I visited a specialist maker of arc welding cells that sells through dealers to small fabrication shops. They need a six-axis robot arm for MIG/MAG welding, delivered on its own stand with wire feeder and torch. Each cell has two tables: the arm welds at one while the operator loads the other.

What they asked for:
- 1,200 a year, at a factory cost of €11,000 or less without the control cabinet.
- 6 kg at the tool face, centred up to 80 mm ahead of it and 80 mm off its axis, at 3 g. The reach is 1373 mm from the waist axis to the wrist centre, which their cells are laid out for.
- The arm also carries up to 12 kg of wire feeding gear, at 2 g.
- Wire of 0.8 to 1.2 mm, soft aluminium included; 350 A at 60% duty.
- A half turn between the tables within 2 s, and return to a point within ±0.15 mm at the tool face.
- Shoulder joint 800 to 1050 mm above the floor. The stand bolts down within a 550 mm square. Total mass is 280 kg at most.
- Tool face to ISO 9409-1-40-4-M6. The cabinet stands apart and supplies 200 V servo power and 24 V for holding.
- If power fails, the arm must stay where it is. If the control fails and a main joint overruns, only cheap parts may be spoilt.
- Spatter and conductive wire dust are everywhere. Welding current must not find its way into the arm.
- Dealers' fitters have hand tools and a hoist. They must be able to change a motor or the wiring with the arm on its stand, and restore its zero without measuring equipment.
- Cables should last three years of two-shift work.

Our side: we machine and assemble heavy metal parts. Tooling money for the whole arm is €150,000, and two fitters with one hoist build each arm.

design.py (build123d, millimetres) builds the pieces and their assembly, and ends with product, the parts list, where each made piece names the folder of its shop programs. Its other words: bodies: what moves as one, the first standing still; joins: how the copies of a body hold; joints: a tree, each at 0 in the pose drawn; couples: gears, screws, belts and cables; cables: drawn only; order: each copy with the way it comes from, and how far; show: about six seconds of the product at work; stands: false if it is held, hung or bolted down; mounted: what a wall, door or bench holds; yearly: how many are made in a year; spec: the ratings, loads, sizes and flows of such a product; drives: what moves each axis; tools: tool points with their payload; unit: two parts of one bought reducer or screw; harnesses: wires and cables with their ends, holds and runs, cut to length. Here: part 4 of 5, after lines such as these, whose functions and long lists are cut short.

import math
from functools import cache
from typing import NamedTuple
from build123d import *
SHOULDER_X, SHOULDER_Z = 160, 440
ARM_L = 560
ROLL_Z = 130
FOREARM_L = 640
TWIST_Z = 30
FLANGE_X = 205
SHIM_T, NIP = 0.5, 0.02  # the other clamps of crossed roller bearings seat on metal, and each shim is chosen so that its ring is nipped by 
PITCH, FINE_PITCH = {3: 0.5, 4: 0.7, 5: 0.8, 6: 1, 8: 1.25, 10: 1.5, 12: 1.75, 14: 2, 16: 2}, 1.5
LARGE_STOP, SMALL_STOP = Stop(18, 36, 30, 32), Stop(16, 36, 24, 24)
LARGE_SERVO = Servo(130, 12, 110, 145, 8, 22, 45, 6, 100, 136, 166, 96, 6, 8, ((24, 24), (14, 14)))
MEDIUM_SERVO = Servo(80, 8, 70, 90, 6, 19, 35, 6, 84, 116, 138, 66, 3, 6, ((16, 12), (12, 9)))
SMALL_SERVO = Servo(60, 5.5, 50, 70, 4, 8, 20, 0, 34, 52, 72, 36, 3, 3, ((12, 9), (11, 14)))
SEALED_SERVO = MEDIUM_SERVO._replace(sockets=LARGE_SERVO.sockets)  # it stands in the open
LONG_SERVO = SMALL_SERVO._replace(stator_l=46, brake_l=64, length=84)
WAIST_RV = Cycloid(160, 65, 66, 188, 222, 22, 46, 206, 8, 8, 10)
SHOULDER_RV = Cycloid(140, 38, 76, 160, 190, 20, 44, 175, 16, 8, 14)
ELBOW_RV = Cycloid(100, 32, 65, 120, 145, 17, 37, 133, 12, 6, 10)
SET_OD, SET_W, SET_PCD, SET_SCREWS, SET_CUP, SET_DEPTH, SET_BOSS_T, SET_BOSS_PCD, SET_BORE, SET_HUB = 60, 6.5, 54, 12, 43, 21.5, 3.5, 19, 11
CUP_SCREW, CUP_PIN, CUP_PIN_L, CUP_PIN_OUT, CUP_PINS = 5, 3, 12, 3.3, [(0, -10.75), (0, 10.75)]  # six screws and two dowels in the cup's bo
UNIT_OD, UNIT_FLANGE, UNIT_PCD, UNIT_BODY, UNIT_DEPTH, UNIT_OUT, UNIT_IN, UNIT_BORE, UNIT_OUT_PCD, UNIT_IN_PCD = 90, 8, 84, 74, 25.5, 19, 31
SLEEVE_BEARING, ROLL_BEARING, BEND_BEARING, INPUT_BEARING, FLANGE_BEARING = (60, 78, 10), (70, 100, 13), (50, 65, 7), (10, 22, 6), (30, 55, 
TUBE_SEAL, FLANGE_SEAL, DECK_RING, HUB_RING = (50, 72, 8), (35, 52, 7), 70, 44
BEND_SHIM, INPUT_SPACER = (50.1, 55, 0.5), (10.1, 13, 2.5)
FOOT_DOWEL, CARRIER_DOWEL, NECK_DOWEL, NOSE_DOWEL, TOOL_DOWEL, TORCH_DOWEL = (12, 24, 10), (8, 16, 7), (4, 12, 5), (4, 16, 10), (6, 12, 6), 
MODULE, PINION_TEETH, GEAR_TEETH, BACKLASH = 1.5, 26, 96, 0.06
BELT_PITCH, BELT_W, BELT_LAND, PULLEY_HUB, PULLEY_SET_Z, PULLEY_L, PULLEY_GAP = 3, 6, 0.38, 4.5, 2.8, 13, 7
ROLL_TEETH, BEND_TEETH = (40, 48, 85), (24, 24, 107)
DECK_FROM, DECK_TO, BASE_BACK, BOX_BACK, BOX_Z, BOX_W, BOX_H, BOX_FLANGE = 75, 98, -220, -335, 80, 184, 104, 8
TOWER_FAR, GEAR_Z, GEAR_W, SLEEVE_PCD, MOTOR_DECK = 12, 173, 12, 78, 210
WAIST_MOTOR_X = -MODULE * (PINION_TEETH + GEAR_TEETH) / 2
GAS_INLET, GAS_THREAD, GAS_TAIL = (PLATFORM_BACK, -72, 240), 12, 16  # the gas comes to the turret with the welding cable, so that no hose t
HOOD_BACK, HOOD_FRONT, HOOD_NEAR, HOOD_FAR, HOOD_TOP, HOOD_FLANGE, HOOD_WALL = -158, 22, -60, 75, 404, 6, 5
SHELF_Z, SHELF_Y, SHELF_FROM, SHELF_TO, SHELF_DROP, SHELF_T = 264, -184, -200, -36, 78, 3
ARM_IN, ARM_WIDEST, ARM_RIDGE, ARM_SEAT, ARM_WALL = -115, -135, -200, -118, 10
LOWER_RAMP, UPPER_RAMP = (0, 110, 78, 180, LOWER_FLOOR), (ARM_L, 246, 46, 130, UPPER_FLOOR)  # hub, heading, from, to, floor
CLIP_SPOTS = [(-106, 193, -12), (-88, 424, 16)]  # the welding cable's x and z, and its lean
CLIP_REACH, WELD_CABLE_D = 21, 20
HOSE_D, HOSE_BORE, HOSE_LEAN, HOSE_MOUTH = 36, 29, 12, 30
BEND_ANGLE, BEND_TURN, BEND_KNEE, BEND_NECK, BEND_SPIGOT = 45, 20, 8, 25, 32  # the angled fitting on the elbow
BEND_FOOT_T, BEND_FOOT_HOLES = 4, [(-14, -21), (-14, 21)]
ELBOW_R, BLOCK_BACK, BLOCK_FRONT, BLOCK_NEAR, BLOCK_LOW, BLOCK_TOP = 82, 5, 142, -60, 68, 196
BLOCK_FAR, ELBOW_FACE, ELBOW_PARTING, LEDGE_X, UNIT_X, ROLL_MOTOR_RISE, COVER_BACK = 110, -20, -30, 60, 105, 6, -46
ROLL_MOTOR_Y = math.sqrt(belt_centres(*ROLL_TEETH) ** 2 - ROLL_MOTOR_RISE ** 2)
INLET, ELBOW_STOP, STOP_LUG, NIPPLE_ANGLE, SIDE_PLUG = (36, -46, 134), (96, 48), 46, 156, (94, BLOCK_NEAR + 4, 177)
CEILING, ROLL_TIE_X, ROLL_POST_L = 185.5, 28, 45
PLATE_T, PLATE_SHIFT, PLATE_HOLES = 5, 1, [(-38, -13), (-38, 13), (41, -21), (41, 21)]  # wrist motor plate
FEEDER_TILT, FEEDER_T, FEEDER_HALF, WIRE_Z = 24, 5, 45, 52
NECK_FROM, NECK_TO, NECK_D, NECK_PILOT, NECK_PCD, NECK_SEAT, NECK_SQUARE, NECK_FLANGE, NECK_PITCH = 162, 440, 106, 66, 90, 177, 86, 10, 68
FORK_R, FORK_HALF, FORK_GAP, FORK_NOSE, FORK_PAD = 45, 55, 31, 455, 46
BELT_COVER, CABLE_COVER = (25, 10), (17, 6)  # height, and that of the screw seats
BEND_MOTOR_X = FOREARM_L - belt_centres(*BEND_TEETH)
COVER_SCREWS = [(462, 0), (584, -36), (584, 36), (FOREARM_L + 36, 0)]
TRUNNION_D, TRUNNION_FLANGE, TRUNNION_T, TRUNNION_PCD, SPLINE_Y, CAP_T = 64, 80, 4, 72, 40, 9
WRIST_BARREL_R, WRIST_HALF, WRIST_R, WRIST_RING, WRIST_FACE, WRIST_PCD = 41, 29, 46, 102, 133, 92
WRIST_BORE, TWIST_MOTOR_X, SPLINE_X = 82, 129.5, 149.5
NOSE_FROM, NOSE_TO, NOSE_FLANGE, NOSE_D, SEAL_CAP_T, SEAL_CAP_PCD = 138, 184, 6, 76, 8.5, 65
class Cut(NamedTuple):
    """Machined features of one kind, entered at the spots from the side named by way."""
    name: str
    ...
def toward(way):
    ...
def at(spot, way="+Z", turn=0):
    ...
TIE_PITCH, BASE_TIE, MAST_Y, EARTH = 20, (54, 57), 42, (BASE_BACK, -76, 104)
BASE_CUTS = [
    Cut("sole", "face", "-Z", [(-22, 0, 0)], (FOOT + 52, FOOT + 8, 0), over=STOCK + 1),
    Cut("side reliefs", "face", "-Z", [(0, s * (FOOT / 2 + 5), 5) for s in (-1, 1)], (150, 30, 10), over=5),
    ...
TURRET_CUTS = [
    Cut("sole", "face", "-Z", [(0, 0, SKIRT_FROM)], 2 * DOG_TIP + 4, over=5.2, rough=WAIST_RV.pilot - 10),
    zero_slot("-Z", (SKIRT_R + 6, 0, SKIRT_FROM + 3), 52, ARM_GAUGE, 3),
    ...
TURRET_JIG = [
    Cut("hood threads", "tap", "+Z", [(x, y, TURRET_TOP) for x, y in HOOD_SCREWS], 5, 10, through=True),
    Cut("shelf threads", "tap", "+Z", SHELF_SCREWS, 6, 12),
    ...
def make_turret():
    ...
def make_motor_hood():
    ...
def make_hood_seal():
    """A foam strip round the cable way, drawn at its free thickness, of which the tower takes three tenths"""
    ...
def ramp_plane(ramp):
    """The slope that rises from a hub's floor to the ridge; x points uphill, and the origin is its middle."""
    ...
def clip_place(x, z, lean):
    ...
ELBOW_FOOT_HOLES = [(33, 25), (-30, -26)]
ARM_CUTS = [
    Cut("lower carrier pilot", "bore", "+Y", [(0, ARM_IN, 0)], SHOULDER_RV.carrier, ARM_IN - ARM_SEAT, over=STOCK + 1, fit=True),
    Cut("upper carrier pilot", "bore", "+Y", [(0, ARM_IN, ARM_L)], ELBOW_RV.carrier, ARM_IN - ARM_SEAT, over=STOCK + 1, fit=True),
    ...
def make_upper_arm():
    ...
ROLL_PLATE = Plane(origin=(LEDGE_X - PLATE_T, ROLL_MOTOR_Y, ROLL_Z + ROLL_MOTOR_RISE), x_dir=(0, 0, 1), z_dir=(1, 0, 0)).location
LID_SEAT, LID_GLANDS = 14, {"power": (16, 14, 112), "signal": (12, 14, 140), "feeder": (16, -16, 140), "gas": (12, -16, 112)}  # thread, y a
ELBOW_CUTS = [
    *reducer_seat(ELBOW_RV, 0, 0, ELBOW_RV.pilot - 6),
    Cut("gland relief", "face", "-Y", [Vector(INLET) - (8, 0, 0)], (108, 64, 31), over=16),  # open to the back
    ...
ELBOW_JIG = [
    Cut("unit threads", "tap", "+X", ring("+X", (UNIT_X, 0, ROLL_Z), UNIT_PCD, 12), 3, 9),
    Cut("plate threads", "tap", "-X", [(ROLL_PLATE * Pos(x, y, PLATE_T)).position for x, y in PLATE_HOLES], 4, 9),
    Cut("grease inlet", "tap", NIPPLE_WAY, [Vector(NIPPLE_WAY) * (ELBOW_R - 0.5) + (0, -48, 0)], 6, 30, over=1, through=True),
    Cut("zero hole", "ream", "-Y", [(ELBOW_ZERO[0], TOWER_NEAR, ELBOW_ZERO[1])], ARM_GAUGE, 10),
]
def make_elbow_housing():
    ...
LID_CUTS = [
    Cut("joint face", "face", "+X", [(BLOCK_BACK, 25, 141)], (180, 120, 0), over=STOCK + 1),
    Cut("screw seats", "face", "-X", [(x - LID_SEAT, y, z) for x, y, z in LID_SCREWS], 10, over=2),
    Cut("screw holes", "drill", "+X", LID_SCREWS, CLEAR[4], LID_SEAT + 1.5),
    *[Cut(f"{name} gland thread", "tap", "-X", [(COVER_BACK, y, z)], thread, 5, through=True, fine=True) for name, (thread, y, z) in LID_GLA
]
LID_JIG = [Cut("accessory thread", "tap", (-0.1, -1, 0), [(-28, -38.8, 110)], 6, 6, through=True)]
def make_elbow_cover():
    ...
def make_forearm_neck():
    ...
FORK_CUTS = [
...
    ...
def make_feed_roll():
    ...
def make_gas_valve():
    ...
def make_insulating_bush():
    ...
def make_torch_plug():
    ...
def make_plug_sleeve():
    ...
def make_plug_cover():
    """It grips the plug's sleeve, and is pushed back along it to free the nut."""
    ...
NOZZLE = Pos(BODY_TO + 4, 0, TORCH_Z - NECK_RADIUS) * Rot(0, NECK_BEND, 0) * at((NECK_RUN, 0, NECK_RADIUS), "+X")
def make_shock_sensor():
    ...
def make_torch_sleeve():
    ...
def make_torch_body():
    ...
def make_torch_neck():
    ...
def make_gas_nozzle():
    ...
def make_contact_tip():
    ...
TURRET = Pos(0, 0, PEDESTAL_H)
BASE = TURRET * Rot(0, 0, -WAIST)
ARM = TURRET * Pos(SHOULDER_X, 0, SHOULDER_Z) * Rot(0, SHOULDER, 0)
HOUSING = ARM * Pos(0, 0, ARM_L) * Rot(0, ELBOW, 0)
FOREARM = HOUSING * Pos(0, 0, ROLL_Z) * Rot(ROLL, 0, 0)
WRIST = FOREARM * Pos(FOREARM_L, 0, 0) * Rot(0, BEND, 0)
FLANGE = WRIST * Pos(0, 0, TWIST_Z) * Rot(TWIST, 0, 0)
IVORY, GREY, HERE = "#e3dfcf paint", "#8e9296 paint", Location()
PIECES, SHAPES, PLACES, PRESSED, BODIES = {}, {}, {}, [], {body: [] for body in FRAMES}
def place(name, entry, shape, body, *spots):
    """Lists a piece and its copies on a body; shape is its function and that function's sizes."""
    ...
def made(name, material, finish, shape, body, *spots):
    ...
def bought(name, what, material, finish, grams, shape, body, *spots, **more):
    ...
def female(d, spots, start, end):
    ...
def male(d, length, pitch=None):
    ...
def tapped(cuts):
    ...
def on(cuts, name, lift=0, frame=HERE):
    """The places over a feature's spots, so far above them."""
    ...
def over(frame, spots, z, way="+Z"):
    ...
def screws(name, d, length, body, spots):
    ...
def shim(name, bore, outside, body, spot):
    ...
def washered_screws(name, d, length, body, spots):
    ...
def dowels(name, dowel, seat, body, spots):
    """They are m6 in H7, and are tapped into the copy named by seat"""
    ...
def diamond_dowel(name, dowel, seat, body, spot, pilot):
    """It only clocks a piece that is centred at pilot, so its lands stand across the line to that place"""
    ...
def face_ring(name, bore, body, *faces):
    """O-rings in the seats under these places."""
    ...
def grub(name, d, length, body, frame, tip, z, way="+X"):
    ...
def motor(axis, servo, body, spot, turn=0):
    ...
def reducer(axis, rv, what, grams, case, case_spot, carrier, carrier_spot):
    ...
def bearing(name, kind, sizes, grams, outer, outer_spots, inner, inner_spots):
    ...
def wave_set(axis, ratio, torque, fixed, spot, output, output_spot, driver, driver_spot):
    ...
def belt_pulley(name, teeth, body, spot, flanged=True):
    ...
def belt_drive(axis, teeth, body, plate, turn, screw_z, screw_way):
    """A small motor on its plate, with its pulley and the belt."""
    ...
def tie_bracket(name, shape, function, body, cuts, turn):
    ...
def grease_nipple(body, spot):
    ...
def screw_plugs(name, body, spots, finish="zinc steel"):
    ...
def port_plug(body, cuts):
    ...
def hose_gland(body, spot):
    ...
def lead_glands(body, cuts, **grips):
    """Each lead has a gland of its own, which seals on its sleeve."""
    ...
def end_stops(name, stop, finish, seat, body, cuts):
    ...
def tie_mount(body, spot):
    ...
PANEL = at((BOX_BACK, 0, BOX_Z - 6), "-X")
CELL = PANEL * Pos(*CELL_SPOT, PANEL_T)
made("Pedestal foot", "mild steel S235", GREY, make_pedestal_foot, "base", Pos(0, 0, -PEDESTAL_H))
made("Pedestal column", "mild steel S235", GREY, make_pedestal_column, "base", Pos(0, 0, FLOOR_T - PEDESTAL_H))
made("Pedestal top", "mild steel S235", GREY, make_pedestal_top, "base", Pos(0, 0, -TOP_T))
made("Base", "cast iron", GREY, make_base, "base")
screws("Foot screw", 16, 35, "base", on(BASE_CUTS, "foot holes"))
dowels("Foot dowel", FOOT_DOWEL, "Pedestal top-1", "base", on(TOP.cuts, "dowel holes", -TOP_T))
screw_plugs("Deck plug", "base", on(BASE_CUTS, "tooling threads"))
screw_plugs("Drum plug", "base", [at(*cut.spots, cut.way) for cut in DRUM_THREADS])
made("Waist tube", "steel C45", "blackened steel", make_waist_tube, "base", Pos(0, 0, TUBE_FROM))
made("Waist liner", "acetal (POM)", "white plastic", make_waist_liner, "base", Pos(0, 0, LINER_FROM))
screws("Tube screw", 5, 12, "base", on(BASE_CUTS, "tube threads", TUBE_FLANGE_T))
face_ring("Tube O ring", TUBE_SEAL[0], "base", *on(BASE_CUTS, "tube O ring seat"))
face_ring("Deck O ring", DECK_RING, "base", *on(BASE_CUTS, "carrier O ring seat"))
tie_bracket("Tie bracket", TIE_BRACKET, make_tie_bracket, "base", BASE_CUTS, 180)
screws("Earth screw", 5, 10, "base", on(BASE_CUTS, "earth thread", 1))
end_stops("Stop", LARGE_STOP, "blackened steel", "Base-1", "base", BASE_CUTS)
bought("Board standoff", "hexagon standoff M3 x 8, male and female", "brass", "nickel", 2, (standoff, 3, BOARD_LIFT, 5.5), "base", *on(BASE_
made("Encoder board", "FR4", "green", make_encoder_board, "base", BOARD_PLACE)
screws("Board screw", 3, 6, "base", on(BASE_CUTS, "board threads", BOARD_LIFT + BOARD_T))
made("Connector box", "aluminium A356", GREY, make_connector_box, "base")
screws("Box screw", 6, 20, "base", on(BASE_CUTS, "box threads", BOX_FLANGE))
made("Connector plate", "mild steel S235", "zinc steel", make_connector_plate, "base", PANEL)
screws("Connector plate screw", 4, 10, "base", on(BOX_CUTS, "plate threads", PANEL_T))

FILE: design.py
for name, what, grams in (("Motor", "box receptacle MS3102A36-10P, 48 pins with solder cups, 500 V 13 A", 150), ("Signal", "M23 flange socket, 17 pins with solder cups", 45),
                          ("Feeder", "M23 flange socket, 12 pins with solder cups, 8 A", 45)):
    socket = SOCKETS[name]
    bought(f"{name} socket", what, "aluminium", "nickel", grams, (panel_socket, socket), "base", PANEL * Pos(*socket.spot, PANEL_T))
    screws(f"{name} socket screw", socket.screw, 6, "base", on(CONNECTOR_PLATE.cuts, f"{name} socket threads", 3, PANEL))
BATTERY = "panel holder for one AA cell, M20 x 1.5, with sealed screw cap and lead"  # the cell is changed from outside, with the controller on
bought("Battery holder", BATTERY, "PA6", "black plastic", 14, make_battery_holder, "base", CELL,
       threads=male(CELL_THREAD, 6, FINE_PITCH) + [{"male": True, "d": CELL_THREAD, "pitch": FINE_PITCH, "from": [0, 0, CELL_CAP_FROM], "to": [0, 0, CELL_NOSE]}])
bought("Backup battery", "encoder backup cell ER14505 (AA), primary lithium 3.6 V 2.4 Ah", "steel", "white plastic", 18, make_backup_battery, "base", CELL)
bought("Battery cap", BATTERY, "PA6", "black plastic", 5, make_battery_cap, "base", CELL,
       threads=tapped([Cut("cap", "tap", "-Z", [(0, 0, CELL_CAP_FROM)], CELL_THREAD, CELL_NOSE + 3 - CELL_CAP_FROM, fine=True)]))

# Axis 1
WAIST_RATIO, ARM_RATIO, ROLL_RATIO, BEND_RATIO, TWIST_RATIO = 32.5, 121, 80, 100, 50
WAIST_UNIT = f"hollow two-stage cycloidal reducer, size 50, {WAIST_RATIO} to 1, 490 N m"
WAIST_MOTOR, MESH = at((WAIST_MOTOR_X, 0, MOTOR_DECK), "-Z"), 180 / PINION_TEETH
PINION_PLACE = Pos(WAIST_MOTOR_X, 0, GEAR_Z) * Rot(0, 0, MESH)
reducer("Waist", WAIST_RV, WAIST_UNIT, 12500, "turret", Pos(0, 0, DECK_TO), "base", Pos(0, 0, DECK_TO))
bought("Waist reducer input", WAIST_UNIT, "alloy steel", "bright steel", 680, make_waist_sleeve, "waist gear", Pos(0, 0, DECK_TO), threads=female(5, circle(SLEEVE_PCD, 6), GEAR_Z - DECK_TO, GEAR_Z - DECK_TO - 8))
screws("Waist carrier screw", 10, 40, "base", over(HERE, carrier_holes(WAIST_RV), DECK_FROM, "-Z"))
diamond_dowel("Carrier dowel", CARRIER_DOWEL, "Base-1", "base", *on(BASE_CUTS, "carrier dowel hole"), (0, 0, DECK_TO))
port_plug("base", BASE_CUTS)  # new grease goes in above the reducer and drives the old out under the carrier
port_plug("turret", TURRET_JIG)
screws("Waist case screw", 8, 40, "turret", on(TURRET_CUTS, "waist threads", WAIST_RV.flange_to - WAIST_RV.flange_from))
made("Centre gear", "case-hardening steel 16MnCr5", "bright steel", make_centre_gear, "waist gear", Pos(0, 0, GEAR_Z))
screws("Gear screw", 5, 12, "waist gear", on(CENTRE_GEAR.cuts, "M5 holes", GEAR_Z - 5.5))
made("Waist pinion", "case-hardening steel 16MnCr5", "bright steel", make_waist_pinion, "waist rotor", PINION_PLACE)
grub("Pinion set screw", 5, 6, "waist rotor", PINION_PLACE, MEDIUM_SERVO.shaft / 2, PINION_SET_Z, "+Y")
bearing("Sleeve bearing", "thin section ball bearing", SLEEVE_BEARING, 105, "turret", [Pos(0, 0, GEAR_Z + 15)], "waist gear", [Pos(0, 0, GEAR_Z + 15)])
bought("Tube seal", "rotary shaft seal 50 x 72 x 8, type A, nbr", "rubber NBR", "black rubber", 35, (lip_seal, *TUBE_SEAL), "turret", at((0, 0, GEAR_Z + 34), "-Z"))
motor("Waist", MEDIUM_SERVO, "turret", WAIST_MOTOR, -MESH)
face_ring("Waist motor O ring", MEDIUM_SERVO.pilot, "turret", *on(TURRET_CUTS, "waist motor O ring seat"))
screws("Waist motor screw", 6, 20, "turret", on(TURRET_CUTS, "waist motor threads", MEDIUM_SERVO.flange))

# Turret and axis 2
SHOULDER_UNIT = f"two-stage cycloidal reducer, size 60, {ARM_RATIO} to 1, 600 N m"
SHOULDER_SEAT, SHOULDER_MOTOR = at((SHOULDER_X, ARM_SEAT, SHOULDER_Z), "+Y"), at((SHOULDER_X, TOWER_FAR, SHOULDER_Z), "-Y", 180)
made("Turret", "cast iron", GREY, make_turret, "turret")
made("Motor hood", "aluminium A356", GREY, make_motor_hood, "turret")
screws("Hood screw", 5, 16, "turret", on(TURRET_JIG, "hood threads", HOOD_FLANGE))
bought("Hood seal", "self-adhesive EPDM foam strip 8 wide, 230 long", "foam", "black rubber", 2, make_hood_seal, "turret")
tie_bracket("Tie mast", TIE_MAST, make_tie_mast, "turret", TURRET_JIG, -90)
bought("Gas fitting", f"swivel bulkhead fitting for 6 mm hose, M{GAS_THREAD} x {FINE_PITCH}", "brass", "brass", 22, make_gas_fitting, "turret", *on(TURRET_JIG, "gas thread"), threads=male(GAS_THREAD, 7, FINE_PITCH))
screw_plugs("Frame plug", "turret", on(TURRET_JIG, "accessory thread"))
# It is hoisted off its pedestal by both eyes, with the shoulder at -55 and the elbow at 80, which brings its centre of mass 100 under them
bought("Eye bolt", "eye bolt DIN580 M12, 340 kg, steel C15E", "forged steel C15E", "blackened steel", 163, make_eye_bolt, "turret", *[spot * Rot(0, 0, 20) for spot in on(TURRET_JIG, "eye threads")], threads=male(12, 20.5))
made("Cable bracket", "mild steel S235", "zinc steel", make_cable_bracket, "turret", at((SHELF_MIDDLE, SHELF_BEND, SHELF_Z + SHELF_T), "-Z", 90))
screws("Cable bracket screw", 6, 12, "turret", on(TURRET_JIG, "shelf threads", SHELF_T))
COUPLING_UNIT = "welding cable coupling 350 A on an insulating foot, with cover"
COUPLING_FEET = [at((x, COUPLING_FACE, z), "-Y") for x, z in COUPLING_SCREWS]
made("Coupling insulator", "acetal (POM)", "black plastic", make_coupling_insulator, "turret", at((0, SHELF_Y, 0), "-Y"))
bought("Coupling", COUPLING_UNIT, "brass", "brass", 520, make_coupling, "turret")
bought("Coupling foot", COUPLING_UNIT, "bakelite", "black plastic", 70, make_coupling_foot, "turret", threads=tapped(COUPLING_INSERTS))  # with brass inserts
bought("Coupling cover", COUPLING_UNIT, "PC V0", "black plastic", 33, make_coupling_cover, "turret")
screws("Coupling cover screw", 4, 8, "turret", on(COUPLING_INSERTS, "cover threads", GUARD_T + 1))
bought("Coupling bush", "insulating shoulder bush for M5", "PA6-GF30", "black plastic", 1, make_insulating_bush, "turret", *COUPLING_FEET)
screws("Coupling screw", 5, 25, "turret", [foot * Pos(0, 0, BUSH_T) for foot in COUPLING_FEET])
place("Coupling nut", {"bought": "ISO7040 M5"}, make_lock_nut, "turret", *[at((x, SHELF_Y + SHELF_T, z), "+Y") for x, z in COUPLING_SCREWS])
hose_gland("turret", *on(TURRET_CUTS, "gland thread"))
lead_glands("turret", TURRET_CUTS, power=5.7, signal=3.2)
end_stops("Stop", LARGE_STOP, "blackened steel", "Turret-1", "turret", TURRET_CUTS)
grease_nipple("turret", *on(TURRET_JIG, "shoulder grease inlet", 0.4))
bought("Breather", "angled breather M6", "PA6", "black plastic", 8, make_breather, "turret", *on(TURRET_JIG, "shoulder vent", 0.4), threads=male(6, 6))
reducer("Shoulder", SHOULDER_RV, SHOULDER_UNIT, 9600, "turret", SHOULDER_SEAT, "upper arm", at((0, ARM_SEAT, 0), "+Y"))
bought("Shoulder reducer input", SHOULDER_UNIT, "alloy steel", "bright steel", 600, (cycloid_input, SHOULDER_RV, LARGE_SERVO, TOWER_FAR - ARM_SEAT), "shoulder rotor", SHOULDER_SEAT * Rot(0, 0, 180))
screws("Shoulder case screw", 8, 40, "turret", on(TURRET_CUTS, "reducer threads", SHOULDER_RV.flange_to - SHOULDER_RV.flange_from))
motor("Shoulder", LARGE_SERVO, "turret", SHOULDER_MOTOR)
screws("Shoulder input screw", LARGE_SERVO.end_tap, 80, "shoulder rotor", over(SHOULDER_SEAT, [(0, 0)], INPUT_FROM, "-Z"))
face_ring("Shoulder motor O ring", LARGE_SERVO.pilot, "turret", *on(TURRET_CUTS, "motor O ring seat"))
screws("Shoulder motor screw", 8, 25, "turret", on(TURRET_CUTS, "motor threads", LARGE_SERVO.flange))

# Upper arm
RAMPS = [ramp_plane(ramp).location for ramp in (LOWER_RAMP, UPPER_RAMP)]
CLIPS = [clip_place(*spot) for spot in CLIP_SPOTS]
made("Upper arm", "aluminium A356", IVORY, make_upper_arm, "upper arm")
face_ring("Hub O ring", HUB_RING, "upper arm", *[at((0, ARM_SEAT, z), "+Y") for z in (0, ARM_L)])
for spot, z in zip(on(ARM_CUTS, "carrier dowel holes"), (0, ARM_L)):
    diamond_dowel("Carrier dowel", CARRIER_DOWEL, "Upper arm-1", "upper arm", spot, (0, ARM_SEAT, z))
screw_plugs("Grease plug", "upper arm", on(ARM_CUTS, "lower grease outlet") + on(ARM_CUTS, "upper grease outlet"))  # grease from the motor's side leaves here, beyond the reducer
# Upper arm, elbow housing, neck, fork and wrist body are A356-T6, which yields at 165 MPa or more: before any machining a heat treater
# holds them at 540 C for 10 hours, quenches them in hot water and ages them at 155 C for 4 hours. They are listed as A356
# The hub screws are drawn to 60 kN (150 N m) and 38 kN (68 N m), which puts 137 and 96 MPa under their washers
washered_screws("Lower hub", 14, 45, "upper arm", on(ARM_CUTS, "lower counterbores", -6))
washered_screws("Upper hub", 10, 35, "upper arm", on(ARM_CUTS, "upper counterbores", -6))
bought("Hose elbow", f"flanged clamp elbow for {HOSE_D} mm protective sleeve", "PA6", "black plastic", 70, make_hose_elbow, "upper arm", *RAMPS)
for name, ramp in zip(("Lower hose screw", "Upper hose screw"), RAMPS):
    screws(name, 5, 12, "upper arm", over(ramp, ELBOW_FOOT_HOLES, 5))
bought("Cable clip", f"steel P-clip for {WELD_CABLE_D} mm cable, M6", "steel", "zinc steel", 14, make_cable_clip, "upper arm", *CLIPS)
screws("Clip screw", 6, 12, "upper arm", on(ARM_CUTS, "clip threads", 2))

# Elbow, axes 3 and 4
ELBOW_UNIT = f"two-stage cycloidal reducer, size 25, {ARM_RATIO} to 1, 245 N m"
ROLL_UNIT = f"strain wave reducer, hollow gear head size 20 with input bearings and no output bearing, {ROLL_RATIO} to 1, 34 N m"
ELBOW_SEAT, ELBOW_MOTOR, ROLL_SEAT = at((0, ARM_SEAT, 0), "+Y"), at((0, ELBOW_FACE, 0), "-Y", 180), at((UNIT_X, 0, ROLL_Z), "+X")
made("Elbow housing", "aluminium A356", IVORY, make_elbow_housing, "elbow")
reducer("Elbow", ELBOW_RV, ELBOW_UNIT, 4700, "elbow", ELBOW_SEAT, "upper arm", at((0, ARM_SEAT, ARM_L), "+Y"))
bought("Elbow reducer input", ELBOW_UNIT, "alloy steel", "bright steel", 280, (cycloid_input, ELBOW_RV, MEDIUM_SERVO, ELBOW_FACE - ARM_SEAT), "elbow rotor", ELBOW_SEAT * Rot(0, 0, 180))
screws("Elbow case screw", 6, 30, "elbow", on(ELBOW_CUTS, "reducer threads", ELBOW_RV.flange_to - ELBOW_RV.flange_from))
motor("Elbow", SEALED_SERVO, "elbow", ELBOW_MOTOR)
screws("Elbow input screw", MEDIUM_SERVO.end_tap, 55, "elbow rotor", over(ELBOW_SEAT, [(0, 0)], INPUT_FROM, "-Z"))
face_ring("Elbow motor O ring", MEDIUM_SERVO.pilot, "elbow", *on(ELBOW_CUTS, "motor O ring seat"))
screws("Elbow motor screw", 6, 20, "elbow", on(ELBOW_CUTS, "motor threads", MEDIUM_SERVO.flange))
grease_nipple("elbow", *on(ELBOW_JIG, "grease inlet", 0.4))
end_stops("Elbow stop", SMALL_STOP, "zinc steel", "Elbow housing-1", "elbow", ELBOW_CUTS)
bought("Hose bend", f"flanged clamp elbow for {HOSE_D} mm protective sleeve, {BEND_ANGLE} degrees", "aluminium", "nickel", 70, make_hose_bend, "elbow", at(INLET, "-Y", BEND_TURN))
screws("Hose bend screw", 5, 12, "elbow", on(ELBOW_CUTS, "hose bend threads", BEND_FOOT_T))
screw_plugs("Side plug", "elbow", on(ELBOW_CUTS, "accessory thread"), "blackened steel")
made("Elbow cover", "aluminium A356", IVORY, make_elbow_cover, "elbow")
screws("Elbow cover screw", 4, 20, "elbow", on(ELBOW_CUTS, "cover threads", LID_SEAT))
screws("Blanking screw", 6, 8, "elbow", on(LID_JIG, "accessory thread"))
lead_glands("elbow", LID_CUTS, power=5, signal=3.2, feeder=5.5, gas=6)
ROLL_POST = at((ROLL_TIE_X, 0, CEILING), "-Z")
bought("Roll tie post", f"hexagon standoff M4 x {ROLL_POST_L}, male and female", "steel", "zinc steel", 14, (standoff, 4, ROLL_POST_L, 7), "elbow", ROLL_POST,
       threads=male(4, 8) + female(4, [(0, 0)], ROLL_POST_L, ROLL_POST_L - 8))
bought("Roll reducer case", ROLL_UNIT, "alloy steel", "grey steel", 938, make_roll_reducer_case, "elbow", ROLL_SEAT)
bought("Roll reducer output", ROLL_UNIT, "bearing steel", "bright steel", 276, make_roll_reducer_output, "forearm", at((UNIT_X, 0, 0), "+X"), threads=female(4, circle(UNIT_OUT_PCD, 8), UNIT_OUT, UNIT_OUT - 7))
bought("Roll reducer input", ROLL_UNIT, "alloy steel", "bright steel", 120, make_roll_reducer_input, "roll input", ROLL_SEAT, threads=female(3, circle(UNIT_IN_PCD, 6), -UNIT_IN, -UNIT_DEPTH))
screws("Roll case screw", 3, 16, "elbow", on(ELBOW_JIG, "unit threads", UNIT_FLANGE))
bought("Roll pulley", f"timing pulley HTD 3M, {ROLL_TEETH[1]} teeth, 6 mm belt, bore {UNIT_BORE}, flange hub", "aluminium 6061", "aluminium", 55, make_roll_pulley, "roll input", at((HOLLOW_PULLEY_X, 0, ROLL_Z), "+X"))
screws("Roll pulley screw", 3, 12, "roll input", over(at((HOLLOW_PULLEY_X, 0, ROLL_Z), "+X"), circle(UNIT_IN_PCD, 6), PULLEY_HUB, "-Z"))
belt_drive("Roll", ROLL_TEETH, "elbow", ROLL_PLATE, (180, math.degrees(math.atan2(ROLL_MOTOR_Y, -ROLL_MOTOR_RISE))), 0, "-Z")
bearing("Roll bearing", "sealed crossed roller bearing", ROLL_BEARING, 350, "elbow", [at((ROLL_BEARING_X, 0, ROLL_Z), "+X")], "forearm", [at((ROLL_BEARING_X, 0, 0), "+X")])
shim("Roll outer shim", UNIT_OD, ROLL_BEARING[1], "elbow", at((ROLL_BEARING_X - SHIM_T, 0, ROLL_Z), "+X"))
shim("Roll inner shim", ROLL_BEARING[0], ROLL_SHOULDER, "forearm", at((ROLL_BEARING_X, 0, 0), "-X"))
RETAINER_PLACE = at((BLOCK_FRONT, 0, ROLL_Z), "+X")
made("Roll retainer", "mild steel S235", IVORY, make_roll_retainer, "elbow", RETAINER_PLACE)
screws("Retainer screw", 5, 16, "elbow", on(RETAINER.cuts, "counterbores", -5, RETAINER_PLACE))

# Forearm and axis 5
BEND_PLATE, BEND_SET, BEND_SHAFT = at((BEND_MOTOR_X, FORK_HALF, 0), "+Y"), at((FOREARM_L, SPLINE_Y, 0), "+Y"), at((FOREARM_L, SHAFT_Y, 0), "+Y")
SIDES = (("Belt", "+Y", 1, make_belt_cover, BELT_COVER[1]), ("Cable", "-Y", -1, make_cable_cover, CABLE_COVER[1]))
ROLL_CLAMP_PLACE, ROLL_FLANGE_PLACE = at((ROLL_FACE, 0, 0), "+X"), at((ROLL_FLANGE_X, 0, 0), "+X")
made("Roll flange", "aluminium 6061-T6", IVORY, make_roll_flange, "forearm", ROLL_FLANGE_PLACE)
made("Roll clamp", "steel C45", "blackened steel", make_roll_clamp, "forearm", ROLL_CLAMP_PLACE)
screws("Roll clamp screw", 5, 16, "forearm", on(ROLL_CLAMP.cuts, "M5 holes", -5.5, ROLL_CLAMP_PLACE))
screws("Roll flange screw", 4, 25, "forearm", over(ROLL_CLAMP_PLACE, circle(UNIT_OUT_PCD, 8), ROLL_GRIP))
dowels("Neck dowel", NECK_DOWEL, "Roll flange-1", "forearm", on(ROLL_FLANGE.cuts, "dowel hole", 0, ROLL_FLANGE_PLACE))

made("Roll tube", "aluminium 6061-T6", "aluminium", make_roll_tube, "forearm", at((ROLL_TUBE_FROM, 0, 0), "+X"))
made("Forearm neck", "aluminium A356", IVORY, make_forearm_neck, "forearm")
screws("Neck screw", 6, 25, "forearm", over(at((0, 0, 0), "+X"), circle(NECK_PCD, 4), NECK_SEAT))
made("Wrist fork", "aluminium A356", IVORY, make_wrist_fork, "forearm")
screws("Fork screw", 6, 20, "forearm", on(FORK_CUTS, "neck threads", NECK_FLANGE - 1))
dowels("Neck dowel", NECK_DOWEL, "Wrist fork-1", "forearm", on(FORK_CUTS, "dowel hole"))
bought("Tie post", "hexagon standoff M4 x 30, male and female", "brass", "nickel", 9, (standoff, 4, 30, 7), "forearm", *on(FORK_CUTS, "post thread"), threads=male(4, 8))
tie_mount("forearm", *on(FORK_CUTS, "mount thread"))
for name, way, sign, cover, seat in SIDES:
    made("Trunnion", "steel C45", "blackened steel", make_trunnion, "forearm", at((FOREARM_L, sign * TRUNNION_FROM, 0), way))
    screws(f"{name} side trunnion screw", 3, 12, "forearm", over(at((FOREARM_L, 0, 0), way), circle(TRUNNION_PCD, 6, 30), FORK_HALF))
    made(f"{name} cover", "aluminium A356", IVORY, cover, "forearm", at((0, sign * FORK_HALF, 0), way))
    screws(f"{name} cover screw", 4, seat + 10, "forearm", over(at((0, 0, 0), way), COVER_SCREWS, FORK_HALF + seat))
    bearing("Bend bearing", "sealed thin section ball bearing", BEND_BEARING, 52, "wrist", [at((0, sign * TRUNNION_FROM, 0), way)], "forearm", [at((FOREARM_L, sign * TRUNNION_FROM, 0), way)])
    bought("Bend shim", "shim ring 50 x 55, 0.5 or as chosen for 0.03 of end play", "spring steel", "bright steel", 1.6, (plain_ring, *BEND_SHIM), "forearm", at((FOREARM_L, sign * WRIST_HALF, 0), way))
belt_drive("Bend", BEND_TEETH, "forearm", BEND_PLATE, (90, 0), PLATE_T, "+Z")
wave_set("Bend", BEND_RATIO, 31, "forearm", BEND_SET, "wrist", at((0, SPLINE_Y, 0), "+Y"), "bend input", BEND_SHAFT * at((0, 0, GENERATOR_L - SHAFT_SUNK), "-Z"))
washered_screws("Bend shaft end", 3, 6, "bend input", over(BEND_SHAFT, [(0, 0)], -SHAFT_SUNK, "-Z"))
screws("Bend cup screw", CUP_SCREW, 16, "wrist", on(WRIST_CUTS, "cup threads", SET_BOSS_T + CUP_RING_T))
dowels("Bend cup dowel", (CUP_PIN, CUP_PIN_L, CUP_PIN_OUT), "Wrist body-1", "wrist", on(WRIST_CUTS, "cup dowel holes"))
made("Bearing cap", "aluminium 6061-T6", "aluminium", make_bearing_cap, "forearm", BEND_SET * Pos(0, 0, SET_W))
screws("Bend spline screw", 3, 20, "forearm", over(BEND_SET, circle(SET_PCD, SET_SCREWS), SET_W + CAP_T))
made("Bend shaft", "steel C45", "bright steel", make_bend_shaft, "bend input", BEND_SHAFT)
bought("Input spacer", "bearing spacer ring 10 x 13 x 2.5, ground", "steel", "bright steel", 1, (plain_ring, *INPUT_SPACER), "bend input", BEND_SHAFT * Pos(0, 0, GENERATOR_L - SHAFT_SUNK))
bought("Input circlip", "bore circlip DIN 472 22 x 1, groove 23 x 1.1", "spring steel", "blackened steel", 1, make_circlip, "forearm", BEND_SHAFT * Pos(0, 0, BEARINGS_TO), flexible=True)
for z in (BEARINGS_FROM, BEARINGS_FROM + INPUT_BEARING[2]):
    bearing("Input bearing", "sealed ball bearing 6900,", INPUT_BEARING, 12, "forearm", [BEND_SHAFT * Pos(0, 0, z)], "bend input", [BEND_SHAFT * Pos(0, 0, z)])
belt_pulley("Bend pulley", BEND_TEETH[1], "bend input", at((FOREARM_L, FORK_HALF + PULLEY_FROM, 0), "+Y"), flanged=False)  # the slack belt slides off it

# Wrist and axis 6
TWIST_MOTOR, TWIST_SET, ALONG = at((TWIST_MOTOR_X, 0, TWIST_Z), "+X"), at((SPLINE_X, 0, TWIST_Z), "-X"), at((0, 0, 0), "+X")
made("Wrist body", "aluminium A356", IVORY, make_wrist_body, "wrist")
tie_mount("wrist", *on(WRIST_JIG, "mount thread"))
motor("Twist", SMALL_SERVO, "wrist", TWIST_MOTOR)
screws("Twist motor screw", 4, 12, "wrist", over(TWIST_MOTOR, circle(SMALL_SERVO.pcd, 4, 45), -SMALL_SERVO.flange, "-Z"))
made("Twist plate", "aluminium 6061-T6", "black anodised aluminium", make_twist_plate, "wrist", TWIST_MOTOR)
wave_set("Twist", TWIST_RATIO, 21, "wrist", TWIST_SET, "flange", at((SPLINE_X, 0, 0), "-X"), "twist rotor", TWIST_SET)
washered_screws("Twist shaft end", 3, 6, "twist rotor", over(TWIST_MOTOR, [(0, 0)], SMALL_SERVO.shaft_l))
screws("Twist spline screw", 3, 12, "wrist", on(TWIST_PLATE.cuts, "M3 threads", SET_W, TWIST_MOTOR))
made("Wrist nose", "aluminium 6061-T6", IVORY, make_wrist_nose, "wrist", at((NOSE_FROM, 0, TWIST_Z), "+X"))
screws("Nose screw", 4, 20, "wrist", on(WRIST_CUTS, "nose threads", NOSE_FROM + NOSE_FLANGE - WRIST_FACE))
dowels("Nose dowel", NOSE_DOWEL, "Wrist body-1", "wrist", on(WRIST_CUTS, "nose dowel hole"))
bearing("Flange bearing", "crossed roller bearing", FLANGE_BEARING, 120, "wrist", [at((BEARING_X, 0, TWIST_Z), "+X")], "flange", [at((BEARING_X, 0, 0), "+X")])
made("Seal cap", "steel C45", "blackened steel", make_seal_cap, "wrist", at((NOSE_TO, 0, TWIST_Z), "+X"))
screws("Seal cap screw", 3, 10, "wrist", on(SEAL_CAP.cuts, "M3 holes", -3.5, at((NOSE_TO, 0, TWIST_Z), "+X")))
bought("Flange seal", "rotary shaft seal 35 x 52 x 7, type AS, nbr", "rubber NBR", "black rubber", 18, (lip_seal, *FLANGE_SEAL), "wrist", at((NOSE_TO + SEAL_CAP_T, 0, TWIST_Z), "-X"))
TOOL_PLACE = at((TOOL_FROM, 0, 0), "+X")
made("Tool flange", "alloy steel 42CrMo4", "blackened steel", make_tool_flange, "flange", TOOL_PLACE)
shim("Flange shim", FLANGE_BEARING[0], FLANGE_SEAL[0] - 1, "flange", at((NOSE_TO, 0, 0), "+X"))
made("Clamp ring", "steel C45", "blackened steel", make_clamp_ring, "flange", at((CUP_X, 0, 0), "+X"))
screws("Twist cup screw", CUP_SCREW, 16, "flange", over(ALONG, circle(SET_BOSS_PCD, 6), CUP_X - SET_BOSS_T - CUP_RING_T, "-Z"))
dowels("Twist cup dowel", (CUP_PIN, CUP_PIN_L, TWIST_PIN_OUT), "Tool flange-1", "flange", on(TOOL_FLANGE.cuts, "cup dowel holes", 0, TOOL_PLACE))

# Torch
TORCH, TORCH_AXIS = "air-cooled MIG/MAG robot torch 350 A with its cable and plug", at((0, 0, TORCH_Z), "+X")
dowels("Tool dowel", TOOL_DOWEL, "Tool flange-1", "flange", on(TOOL_FLANGE.cuts, "dowel hole", 0, TOOL_PLACE))
ADAPTER_PLACE = at((FLANGE_X - 3, 0, 0), "+X")
made("Sensor adapter", "phenolic laminate", "#6b4126 plastic", make_sensor_adapter, "flange", ADAPTER_PLACE)
washered_screws("Adapter", 6, 14, "flange", on(ADAPTER.cuts, "M6 holes", -ADAPTER_SUNK, ADAPTER_PLACE))
dowels("Sensor dowel", TOOL_DOWEL, "Sensor adapter-1", "flange", on(ADAPTER.cuts, "sensor dowel hole", 0, ADAPTER_PLACE))
bought("Shock sensor", "torch shock sensor, 88 across, with a break contact", "aluminium", "#2f5d46 paint", 420, make_shock_sensor, "flange", ALONG, threads=female(6, [p[1:] for p in HOLDER_SCREWS], SENSOR_BOSS, SENSOR_BOSS - 11))
screws("Sensor screw", 5, 25, "flange", over(ALONG, circle(SENSOR_PCD, 4, 45), SENSOR_TO - 7))
made("Torch bracket", "aluminium A356", "aluminium", make_torch_bracket, "flange")
screws("Torch bracket screw", 6, 20, "flange", [at((x + HOLDER_SEAT, y, z), "+X") for x, y, z in HOLDER_SCREWS])
dowels("Bracket dowel", TORCH_DOWEL, "Torch bracket-1", "flange", on(HOLDER_CUTS, "sensor dowel holes")[:1])
diamond_dowel("Bracket diamond pin", TORCH_DOWEL, "Torch bracket-1", "flange", on(HOLDER_CUTS, "sensor dowel holes")[1], HOLDER_PINS[0])
made("Torch clamp", "aluminium 6061-T6", "aluminium", make_torch_clamp, "flange", Pos(CLAMP_X, 0, TORCH_Z + CLAMP_GAP))
screws("Clamp screw", 5, 30, "flange", on(HOLDER_CUTS, "clamp threads", CLAMP_H + 2 * CLAMP_GAP))
bought("Torch sleeve", TORCH, "PA6", "#8f1f1c plastic", 110, make_torch_sleeve, "flange", TORCH_AXIS)
bought("Torch body", TORCH, "brass in a PA6 jacket", "black plastic", 220, make_torch_body, "flange", TORCH_AXIS)
bought("Torch neck", TORCH, "copper", "blackened steel", 220, make_torch_neck, "flange")
bought("Gas nozzle", TORCH, "copper", "copper", 70, make_gas_nozzle, "flange", NOZZLE)
bought("Contact tip", TORCH, "copper", "copper", 45, make_contact_tip, "flange", NOZZLE)

# Feeder
FEED_UNIT = "wire feeder for 0.8 to 1.2 mm wire, in an insulating frame with covers, with 24 V 65 W gear motor and encoder"
SADDLE_PLACE = Pos(SADDLE_X, 0, BLOCK_TOP + FEEDER_T) * Rot(0, 180, 0)
FEEDER = SADDLE_PLACE * SADDLE.leg_plane.location * Rot(0, 180, 0)
made("Feeder bracket", "mild steel S235", IVORY, make_feeder_bracket, "elbow", SADDLE_PLACE)
screws("Feeder bracket screw", 6, 16, "elbow", on(ELBOW_CUTS, "saddle threads", FEEDER_T))
made("Feeder insulator", "acetal (POM)", "black plastic", make_feeder_insulator, "elbow", FEEDER)
bought("Feeder frame", FEED_UNIT, "PA6-GF30", "dark grey plastic", 950, make_feeder_frame, "elbow", FEEDER, threads=tapped(FEEDER_INSERTS) + female(4, VALVE_SCREWS, FEEDER_FLOOR, INSULATOR_T))  # with brass inserts
bought("Torch socket", FEED_UNIT, "brass", "brass", 370, make_torch_socket, "elbow", FEEDER,
       threads=tapped([Cut("terminal", "tap", "+Z", [FEEDER_STUD], 8, 15), Cut("plug", "tap", "+X", [(FEEDER_NOSE, 0, WIRE_Z)], 14, 14)]))
bought("Roll guard", FEED_UNIT, "PC V0", "black plastic", 45, make_roll_guard, "elbow", FEEDER)
bought("Terminal cover", FEED_UNIT, "PC V0", "black plastic", 20, make_terminal_cover, "elbow", FEEDER)
screws("Guard screw", 4, 10, "elbow", on(FEEDER_INSERTS, "guard threads", GUARD_T, FEEDER) + on(FEEDER_INSERTS, "cover threads", GUARD_T, FEEDER))
bought("Feeder motor", FEED_UNIT, "steel", "black paint", 1500, make_feeder_motor, "elbow", FEEDER,
       threads=[{"male": False, "d": 4, "pitch": PITCH[4], "from": [x, 28, z], "to": [x, 38, z]} for x, z in FEEDER_MOTOR_SCREWS])
screws("Feeder motor screw", 4, 25, "elbow", [FEEDER * at((x, 10, z), "-Y") for x, z in FEEDER_MOTOR_SCREWS])
bought("Gas valve", "solenoid valve 2/2 for shielding gas, closed at rest, 24 V 3 W, with two 6 mm hose fittings and an M8 socket", "brass", "brass", 110, make_gas_valve, "elbow", FEEDER)
screws("Valve screw", 4, 8, "elbow", over(FEEDER, VALVE_SCREWS, FEEDER_FLOOR + 3))
bought("Feed roll", FEED_UNIT, "tool steel", "bright steel", 110, make_feed_roll, "feed roll", FEEDER * at((FEED_X, 0, FEED_ROLL_Z), "+Y"))
FEEDER_FEET = over(FEEDER, [(-x, y) for x, y in FEEDER_SCREWS], FEEDER_FLOOR)  # wire dust carries the welding voltage over the frame, so its screws must not touch it
bought("Insulating bush", "insulating shoulder bush for M5", "PA6-GF30", "black plastic", 1, make_insulating_bush, "elbow", *FEEDER_FEET)
screws("Feeder screw", 5, 20, "elbow", [foot * Pos(0, 0, BUSH_T) for foot in FEEDER_FEET])
bought("Terminal screw", f"socket screw M8 x {TERMINAL_L} with captive conical lock washer and plain washer", "steel", "zinc steel", 18, make_terminal_screw, "elbow",
       FEEDER * at(FEEDER_STUD) * Pos(0, 0, LUG_T), threads=male(8, TERMINAL_L - TERMINAL_WASHERS))
place("Cable clip", PIECES["Cable clip"], make_cable_clip, "elbow", FEEDER * at(FEEDER_CLIP))
screws("Feeder clip screw", 6, 12, "elbow", on(FEEDER_INSERTS, "clip thread", 2, FEEDER))
for spot in (ROLL_POST * Pos(0, 0, ROLL_POST_L), on(FEEDER_INSERTS, "rear tie thread", 0, FEEDER)[0] * Rot(0, 0, 90), *on(FEEDER_INSERTS, "side tie thread", 0, FEEDER)):
    tie_mount("elbow", spot)
tie_mount("turret", *on(TURRET_JIG, "mount thread"))  # for the gas hose
PLUG_UNIT = "torch cable plug with its sleeve and a rubber cover for its nut"
bought("Torch plug", PLUG_UNIT, "brass", "nickel", 180, make_torch_plug, "elbow", FEEDER * at((0, 0, WIRE_Z), "+X"),
       threads=[{"male": True, "d": 14, "pitch": PITCH[14], "from": [0, 0, FEEDER_NOSE], "to": [0, 0, FEEDER_NOSE - 10]}])
bought("Plug sleeve", PLUG_UNIT, "PA6", "#b3261e plastic", 120, make_plug_sleeve, "elbow", FEEDER * at((0, 0, WIRE_Z), "+X"))
bought("Plug cover", PLUG_UNIT, "silicone rubber", "black rubber", 23, make_plug_cover, "elbow", FEEDER * at((0, 0, WIRE_Z), "+X"))


def copies(name):
    function, *sizes = SHAPES[name]
    return [spot * function(*sizes) for spot in PLACES[name]]


# ---------------------------------------------------------------- order of assembly
def point(frame, *spot):
    return list((frame * Pos(*spot)).position)


def heading(frame, way):
    return list((frame * Pos(toward(way))).position - frame.position)

def every(*names):
    """The copies of these pieces; a name with a number is that copy, and one with @ a group."""
    return [copy for name in names for copy in ([f"{name}-{k + 1}" for k in range(len(PLACES[name]))] if name in PLACES else [name])]


def unit(start):
    return [name for name in PLACES if name.startswith(start) and PIECES[name].get("bought") == PIECES[next(n for n in PLACES if n.startswith(start))].get("bought")]


def first(*names):
    return {"put": every(*names)}


def put(frame, way, travel, *names):
    return {"put": every(*names), "from": heading(frame, way), "travel": travel}


def drive_in(*names):
    """One step for each name: screws and fittings come in along their own axis."""
    steps = []
    for name in names:
        piece, _, number = every(name)[0].rpartition("-")
        function, *sizes = SHAPES[piece]
        steps.append(put(PLACES[piece][int(number) - 1], "+Z", sizes[1] + 6 if function is cap_screw else 40 if function is set_screw else 120, name))
    return steps


def slip_in(name, lift, hub):
    """Screws under an overhang come in from the side, toward the hub, and then along their own axis."""
    steps = []
    for copy, place in zip(every(name), PLACES[name]):
        axis, outward = Vector(heading(place, "+Z")), place.position - hub.position
        steps.append({"put": [copy], "path": [list(axis * lift), list((outward - axis * outward.dot(axis)).normalized() * 200)]})
    return steps


def group(name, *steps):
    return {"group": name, "steps": list(steps)}


def sealed_reducer(axis):
    parts = [name for name in unit(f"{axis} reducer") if axis == "Waist" or not name.endswith("input")]
    return group(f"{axis.lower()} reducer", first(*parts), {"put": every(f"{axis} O ring"), "in_place": "opened"})  # the ring is stretched into its groove


def geared_motor(axis, frame):
    """The reducer's input gear is keyed and screwed to the motor, and comes out with it."""
    return group(f"{axis.lower()} motor", first(*unit(f"{axis} motor")), put(frame, "-Y", 60, f"{axis} motor O ring"), put(frame, "-Y", 60, f"{axis} reducer input"), *drive_in(f"{axis} input screw"))


def fix_hub(name):
    return drive_in(f"{name} set screw", f"{name} lock screw")


def fit_stop(name, number):
    """The sleeve goes on its pin, and the pin is pressed home."""
    spot, title = PLACES[f"{name} pin"][number - 1], f"{name.lower()} {number}"
    return [group(title, first(f"{name} pin-{number}"), put(spot, "-Z", 70, f"{name} sleeve-{number}")), put(spot, "+Z", 50, f"@{title}")]


def sling_belt(axis):
    return {"put": every(f"{axis} belt"), "in_place": "wound"}  # it is endless, and is slipped over the pulleys while the motor is loose


def motor_on_plate(axis, plate, frame):
    return group(f"{axis.lower()} motor", first(*unit(f"{axis} motor")), put(frame, "+Z", 40, plate), *drive_in(f"{axis} motor screw"), put(frame, "+Z", 30, f"{axis} motor pulley"), *fix_hub(f"{axis} motor pulley"))


ORDER = [
    first("Pedestal foot"), put(BASE, "+Z", 50, "Pedestal column"), put(BASE, "+Z", 50, "Pedestal top"), *drive_in("Foot dowel"),
    group("waist reducer", *sealed_reducer("Waist")["steps"], put(TURRET, "+Z", 50, "Centre gear"), *drive_in("Gear screw"), put(TURRET, "+Z", 50, *unit("Sleeve bearing"))),
    group("base", first("Base"), put(BASE, "+Z", 60, "Deck O ring"), *drive_in("Carrier dowel-1", "Deck plug", "Drum plug-1", "Drum plug-2", "Drum plug-3", "Port plug-1", "Stop bush-1")),
    group("tube", first("Waist tube"), put(BASE, "+Z", 150, "Tube O ring"), put(BASE, "+Z", 170, "Waist liner")),
    group("waist", first("Turret"), *drive_in("Stop bush-2", "Stop bush-3"), put(TURRET, "-Z", 100, "Tube seal"), put(TURRET, "-Z", 100, "@waist reducer"), *drive_in("Waist case screw"),
          put(BASE, "-Z", 100, "@base"), *drive_in("Waist carrier screw"), put(BASE, "-Z", 240, "@tube"), *drive_in("Tube screw")),
    put(BASE, "+Z", 100, "@waist"), *slip_in("Foot screw", 48, BASE), *fit_stop("Stop", 1), *drive_in("Port plug-2", "Frame plug", "Gas fitting", "Tie mast", "Turret tie screw"),
    *drive_in("Tie mount-6", "Tie mount screw-6", "Tie bracket", "Base tie screw", "Board standoff", "Encoder board", "Board screw", "Earth screw"),
    group("waist motor", first(*unit("Waist motor")), put(TURRET, "-Z", 50, "Waist motor O ring"), put(TURRET, "-Z", 50, "Waist pinion"), *drive_in("Pinion set screw")),
    put(TURRET, "+Z", 280, "@waist motor"), *drive_in("Waist motor screw", "Hose gland-1", "Turret power gland", "Turret signal gland", "Grease nipple-1", "Breather"), *fit_stop("Stop", 2), *fit_stop("Stop", 3),
    sealed_reducer("Shoulder"), put(TURRET, "-Y", 200, "@shoulder reducer"), *drive_in("Shoulder case screw"),
    geared_motor("Shoulder", TURRET), put(TURRET, "+Y", 220, "@shoulder motor"), *drive_in("Shoulder motor screw"),
    group("arm", first("Upper arm"), put(ARM, "+Y", 20, "Hub O ring"), *drive_in("Carrier dowel-2", "Carrier dowel-3", "Grease plug")), put(ARM, "-Y", 100, "@arm"), *drive_in("Lower hub washer", "Lower hub screw"),
    sealed_reducer("Elbow"), geared_motor("Elbow", HOUSING), motor_on_plate("Roll", "Motor plate-1", HOUSING * ROLL_PLATE),
    group("roll reducer", first(*unit("Roll reducer")), put(HOUSING, "-X", 30, "Roll pulley"), *drive_in("Roll pulley screw")),
    group("roll bearing", first("Roll flange"), *drive_in("Neck dowel-1", "Roll tube"), put(HOUSING, "-X", 120, "Roll retainer"), put(HOUSING, "-X", 120, *unit("Roll bearing")),
          *drive_in("Roll inner shim"), put(HOUSING, "-X", 120, "Roll clamp"), *drive_in("Roll clamp screw")),
    group("roll tie", first("Roll tie post"), *drive_in("Tie mount-3", "Tie mount screw-3")),
    group("elbow", first("Elbow housing"), *drive_in("Elbow stop bush"), put(HOUSING, "-Y", 120, "@elbow reducer"), *drive_in("Elbow case screw"), put(HOUSING, "+Y", 240, "@elbow motor"),
          *drive_in("Elbow motor screw", "Grease nipple-2", "Side plug", "Hose bend", "Hose bend screw"), put(HOUSING, "+X", 120, "@roll reducer"), *drive_in("Roll case screw"),
          put(HOUSING, "-X", 120, "@roll motor"), sling_belt("Roll"), *drive_in("Roll plate washer", "Roll plate screw", "Roll outer shim"),
          put(HOUSING, "+X", 120, "@roll bearing"), *drive_in("Retainer screw", "Roll flange screw"),
          {"put": ["@roll tie"], "path": [list(Vector(heading(HOUSING, way)) * travel) for way, travel in (("-Z", 12), ("-X", 80))]}),
    put(ARM, "+Y", 60, "@elbow"), *drive_in("Upper hub washer", "Upper hub screw", "Hose elbow-1", "Lower hose screw", "Hose elbow-2", "Upper hose screw"), *fit_stop("Elbow stop", 1),
    put(FOREARM, "+X", 40, "Forearm neck"), *slip_in("Neck screw", 27, FOREARM),
    group("wrist body", first("Wrist body"), *drive_in("Tie mount-2", "Tie mount screw-2", "Bend cup dowel", "Nose dowel"), put(WRIST, "+Y", 40, "Bend bearing outer ring-1", "Bend bearing inner ring-1"),
          put(WRIST, "-Y", 40, "Bend bearing outer ring-2", "Bend bearing inner ring-2")),
    group("bend shaft", first("Bend shaft"), *[put(FOREARM, "-Y", 40, f"Input bearing outer ring-{k}", f"Input bearing inner ring-{k}") for k in (2, 1)]),
    group("bend input", first("Bearing cap"), put(FOREARM, "+Y", 40, "@bend shaft"), put(FOREARM, "+Y", 30, "Input circlip"), put(FOREARM, "-Y", 30, "Input spacer"), put(FOREARM, "-Y", 30, "Bend wave generator"),
          *drive_in("Bend shaft end washer", "Bend shaft end screw"), *fix_hub("Bend generator"), put(FOREARM, "+Y", 30, "Bend pulley"), *fix_hub("Bend pulley")),
    *[group(f"trunnion {k + 1}", first(f"Trunnion-{k + 1}"), put(spot, "-Z", 20, f"Bend shim-{k + 1}")) for k, spot in enumerate(PLACES["Trunnion"])],
    motor_on_plate("Bend", "Motor plate-2", FOREARM * BEND_PLATE),
    group("fork", first("Wrist fork"), *drive_in("Neck dowel-2", "Tie post", "Tie mount-1", "Tie mount screw-1"), put(WRIST, "+X", 140, "@wrist body"),
          put(FOREARM, "+Y", 60, "@trunnion 1"), put(FOREARM, "-Y", 60, "@trunnion 2"),
          *drive_in("Belt side trunnion screw", "Cable side trunnion screw", "Bend flexspline", "Cup ring-1", "Bend cup screw", "Bend circular spline"),
          put(FOREARM, "+Y", 60, "@bend input"), *drive_in("Bend spline screw"), put(FOREARM, "+Y", 100, "@bend motor"), sling_belt("Bend"), *drive_in("Bend plate washer", "Bend plate screw")),
    put(FOREARM, "+X", 60, "@fork"), *slip_in("Fork screw", 24, FOREARM),
    group("twist motor", first(*unit("Twist motor")), put(WRIST, "+X", 30, "Twist wave generator"), *fix_hub("Twist generator"), *drive_in("Twist shaft end washer", "Twist shaft end screw", "Twist plate", "Twist motor screw"),
          put(WRIST, "+X", 30, "Twist circular spline"), *drive_in("Twist spline screw")),
    group("tool flange", first("Tool flange"), *drive_in("Twist cup dowel", "Tool dowel"), put(WRIST, "-X", 30, "Flange shim")),
    group("nose", first("Wrist nose"), put(WRIST, "+X", 30, *unit("Flange bearing")), *drive_in("Seal cap", "Seal cap screw"), put(WRIST, "+X", 30, "Flange seal"), put(WRIST, "+X", 60, "@tool flange"),
          put(WRIST, "-X", 60, "Clamp ring"), put(WRIST, "-X", 60, "Twist flexspline"), *drive_in("Cup ring-2", "Twist cup screw")),
    put(WRIST, "+X", 100, "@twist motor"), put(WRIST, "+X", 60, "@nose"), *drive_in("Nose screw"),
    group("adapter", first("Sensor adapter"), *drive_in("Sensor dowel")), put(FLANGE, "+X", 40, "@adapter"), *drive_in("Adapter washer", "Adapter screw", "Shock sensor", "Sensor screw"),
    group("torch bracket", first("Torch bracket"), *drive_in("Bracket dowel", "Bracket diamond pin")),
    put(FLANGE, "+X", 40, "@torch bracket"), *drive_in("Torch bracket screw"), put(FLANGE, "+Z", 60, "Torch sleeve", "Torch body", "Torch neck", "Gas nozzle", "Contact tip"), *drive_in("Torch clamp", "Clamp screw"),
    put(BASE, "-X", 60, "Connector box"), *drive_in("Box screw"),
    group("connector plate", first("Connector plate"), *drive_in("Battery holder", *[f"{name} {part}" for name in SOCKETS for part in ("socket", "socket screw")])),
    put(BASE, "-X", 60, "@connector plate"), *drive_in("Connector plate screw", "Backup battery", "Battery cap"),
    put(HOUSING, "-X", 80, "Elbow cover"), *drive_in("Elbow cover screw", "Blanking screw", *[f"Elbow {lead} gland" for lead in LID_GLANDS]),
    put(HOUSING, "+Z", 40, "Feeder bracket"), *drive_in("Feeder bracket screw", "Feeder insulator"),
    group("feeder", first("Feeder frame", "Torch socket", "Feeder motor", "Feed roll"), *drive_in("Feeder motor screw"), put(HOUSING * FEEDER, "-Y", 60, "Gas valve"),
          *drive_in("Valve screw", "Tie mount-4", "Tie mount screw-4", "Tie mount-5", "Tie mount screw-5")),
    put(HOUSING * FEEDER, "+Z", 40, "@feeder"), *drive_in("Insulating bush", "Feeder screw", "Terminal screw"), put(HOUSING * FEEDER, "+X", 40, "Torch plug", "Plug sleeve", "Plug cover"),
    *drive_in("Belt cover", "Belt cover screw", "Cable cover", "Cable cover screw"),
    group("hood", first("Motor hood"), put(TURRET, "+X", 20, "Hood seal")), put(TURRET, "+Z", 200, "@hood"), *drive_in("Hood screw", "Eye bolt"),
    group("coupling", first("Cable bracket"), *drive_in("Coupling insulator"), put(TURRET, "-Y", 40, "Coupling", "Coupling foot"), *drive_in("Coupling bush", "Coupling screw", "Coupling nut")),
    put(TURRET, "-Y", 80, "@coupling"), *drive_in("Cable bracket screw", "Cable clip-1", "Cable clip-2", "Clip screw", "Cable clip-3", "Feeder clip screw"),
    *drive_in("Terminal cover", "Roll guard", "Guard screw"), put(TURRET, "-Y", 80, "Coupling cover"), *drive_in("Coupling cover screw"),
]

# ---------------------------------------------------------------- wiring
AXES = {"Waist": MEDIUM_SERVO, "Shoulder": LARGE_SERVO, "Elbow": SEALED_SERVO, "Roll": LONG_SERVO, "Bend": LONG_SERVO, "Twist": SMALL_SERVO}
# Power plug, encoder plug, phase wire, phase amps, brake amps. Power plugs latch and bear 600 V; those in the open are sealed
LEADS = {LARGE_SERVO: ("M17 6", "M12 8", "AWG16", 9.4, 0.8), MEDIUM_SERVO: ("Mini-Fit 2x3", "Micro-Fit 2x3", "AWG18", 4, 0.42), SEALED_SERVO: ("M17 6", "M12 8", "AWG18", 4, 0.42),
         LONG_SERVO: ("Micro-Fit 2x3", "JST GH 6", "AWG24", 1.6, 0.3), SMALL_SERVO: ("Micro-Fit 2x3", "JST GH 6", "AWG24", 1.1, 0.3)}
ENCODER_CABLE = {"kind": "6x0.14 screened robot cable, twisted pair, ETFE", "d": 3.2}  # its sixth conductor is the screen's drain wire
SOCKET_REAR, FEEDER_PLACE = PANEL_T - SOCKET_BACK, HOUSING * FEEDER


def encoder_nets(axis):
    n = list(AXES).index(axis) + 1
    return ["E5V", "GND", "VBAT", f"PS{n}A", f"PS{n}B", "FG"]


def end(copy, by, mouth, **more):
    return {"on": copy, "by": by, "at": point(mouth, 0, 0, 0), "out": heading(mouth, "+Z"), "row": heading(mouth, "+X")} | more


def hold(how, frame, spot, way):
    return how | {"at": point(frame, *spot), "along": heading(frame, way)}


def cups(name):
    """The solder cups at the back of a flange socket."""
    back = BASE * PANEL * at((*SOCKETS[name].spot, SOCKET_REAR), "-Z")
    spots = [spot for pcd, count in SOCKETS[name].rings for spot in circle(pcd, count)]
    return end(f"{name} socket-1", "solder", back, pins={str(k + 1): point(back, *spot, 0) for k, spot in enumerate(spots)})


def way(frame, *spots):
    return [point(frame, *spot) for spot in spots]


CONTROLLER_NETS = [*[net for axis in reversed(AXES) for net in encoder_nets(axis)[3:5]], "GND", "GND", "+5V", "+5V", "FG"]
ARM_NETS, WRIST_NETS = ([net for axis in axes for net in encoder_nets(axis)] for axes in (list(AXES)[:4], list(AXES)[4:]))
ENDS = {"power": cups("Motor"), "controls": cups("Feeder"),
        "board": {"board": "Encoder board-1", "ref": "J2"}, "wrist board": {"board": "Encoder board-1", "ref": "J4"},
        "earth": end("Earth screw-1", "ring M5", BASE * at(EARTH, "-Z"), row=heading(BASE, "-X")),
        "gas": end("Gas fitting-1", "fitting", TURRET * at(GAS_INLET, "+X") * Pos(0, 0, GAS_TAIL)),
        "feeder": end("Feeder motor-1", "M17 7", FEEDER_PLACE * at(FEEDER_SOCKET, "-X"), fitted_in_place=True),
        "valve": end("Gas valve-1", "fitting", FEEDER_PLACE * at(VALVE_PORT, "-X")),
        "coil": end("Gas valve-1", "M8 3", FEEDER_PLACE * at(VALVE_SOCKET, "-X"), fitted_in_place=True, after="Feeder screw-4"),
        "shock": end("Plug sleeve-1", "M8 4", FEEDER_PLACE * at(SHOCK_SOCKET, "+Z", 90), exit=heading(FEEDER_PLACE, "-X"), fitted_in_place=True, after="Plug sleeve-1")}
# The forearm's harness parts behind the elbow cover, at four plugs that each pass the roll tube
PARTING = {"p5": ("Micro-Fit 2x3", -25, "key A"), "p6": ("Micro-Fit 2x3", -12, "key B"), "s5": ("Nano-Fit 2x3", 11, "key A"), "s6": ("Nano-Fit 2x3", 23, "key B")}
ENDS |= {name: {"by": plug, "mates": f"Forearm.{name}", "body": "elbow", "at": point(HOUSING, 10, y, 168), "out": heading(HOUSING, "+X"), "row": heading(HOUSING, "+Y"), "keyed": key}
         for name, (plug, y, key) in PARTING.items()}
FORE_ENDS = {name: ENDS[name] | {"mates": f"Arm.{name}", "out": heading(HOUSING, "-X"), "after": "Fork screw-4"} for name in PARTING}

WIRES, CORDS, FORE_WIRES, FORE_CORDS = [], [], [], []
for k, (axis, servo) in enumerate(AXES.items()):
    power, signal, gauge, amps, brake_amps = LEADS[servo]
    m, e, p, s = (f"{letter}{k + 1}" for letter in "meps")
    beyond = p in PARTING
    angled = {LARGE_SERVO: heading(TURRET, "-Z"), SEALED_SERVO: heading(HOUSING, "+Z")}.get(servo)
    outside = {"exit": angled, "row": heading(TURRET, "+Y"), "fitted_in_place": True} if angled else {}
    for name, part, plug, mouth in zip((m, e), ("brake", "encoder"), (power, signal), servo_sockets(servo)):
        (FORE_ENDS if beyond else ENDS)[name] = end(f"{axis} motor {part}-1", plug, PLACES[f"{axis} motor stator"][0] * mouth, **outside)
    # The phases take the socket's outer ring, the brakes its inner one, and the earths stand between them
    for pin, (net, cup, size, colour, load) in enumerate((("U", 1 + 3 * k, gauge, "red", amps), ("V", 2 + 3 * k, gauge, "white", amps), ("W", 3 + 3 * k, gauge, "black", amps), ("PE", 21 + 2 * k, gauge, "green-yellow", 0),
                                                          ("BRAKE+", 37 + 2 * k, "AWG24", "yellow", brake_amps), ("BRAKE-", 38 + 2 * k, "AWG24", "blue", brake_amps)), 1):
        wire, stop = f"{size} PTFE flex {colour}", f"{p if beyond else m}.{pin}"
        WIRES.append([f"{net}{k + 1}", f"power.{cup}", stop, wire, load])
        if beyond:
            FORE_WIRES.append([f"{net}{k + 1}", stop, f"{m}.{pin}", wire, load])
    cores = list(enumerate(zip(encoder_nets(axis), ("red", "black", "orange", "blue", "violet", "grey"), (0.07, 0.07, 0.001, 0.02, 0.02, 0)), 1))
    CORDS.append(ENCODER_CABLE | {"from": "wrist board" if beyond else "board", "to": s if beyond else e,
                                  "cores": [[net, str(6 * (k % 4) + pin), str(pin), colour, load] for pin, (net, colour, load) in cores]})
    if beyond:
        FORE_CORDS.append(ENCODER_CABLE | {"from": s, "to": e, "cores": [[net, str(pin), str(pin), colour, load] for pin, (net, colour, load) in cores]})
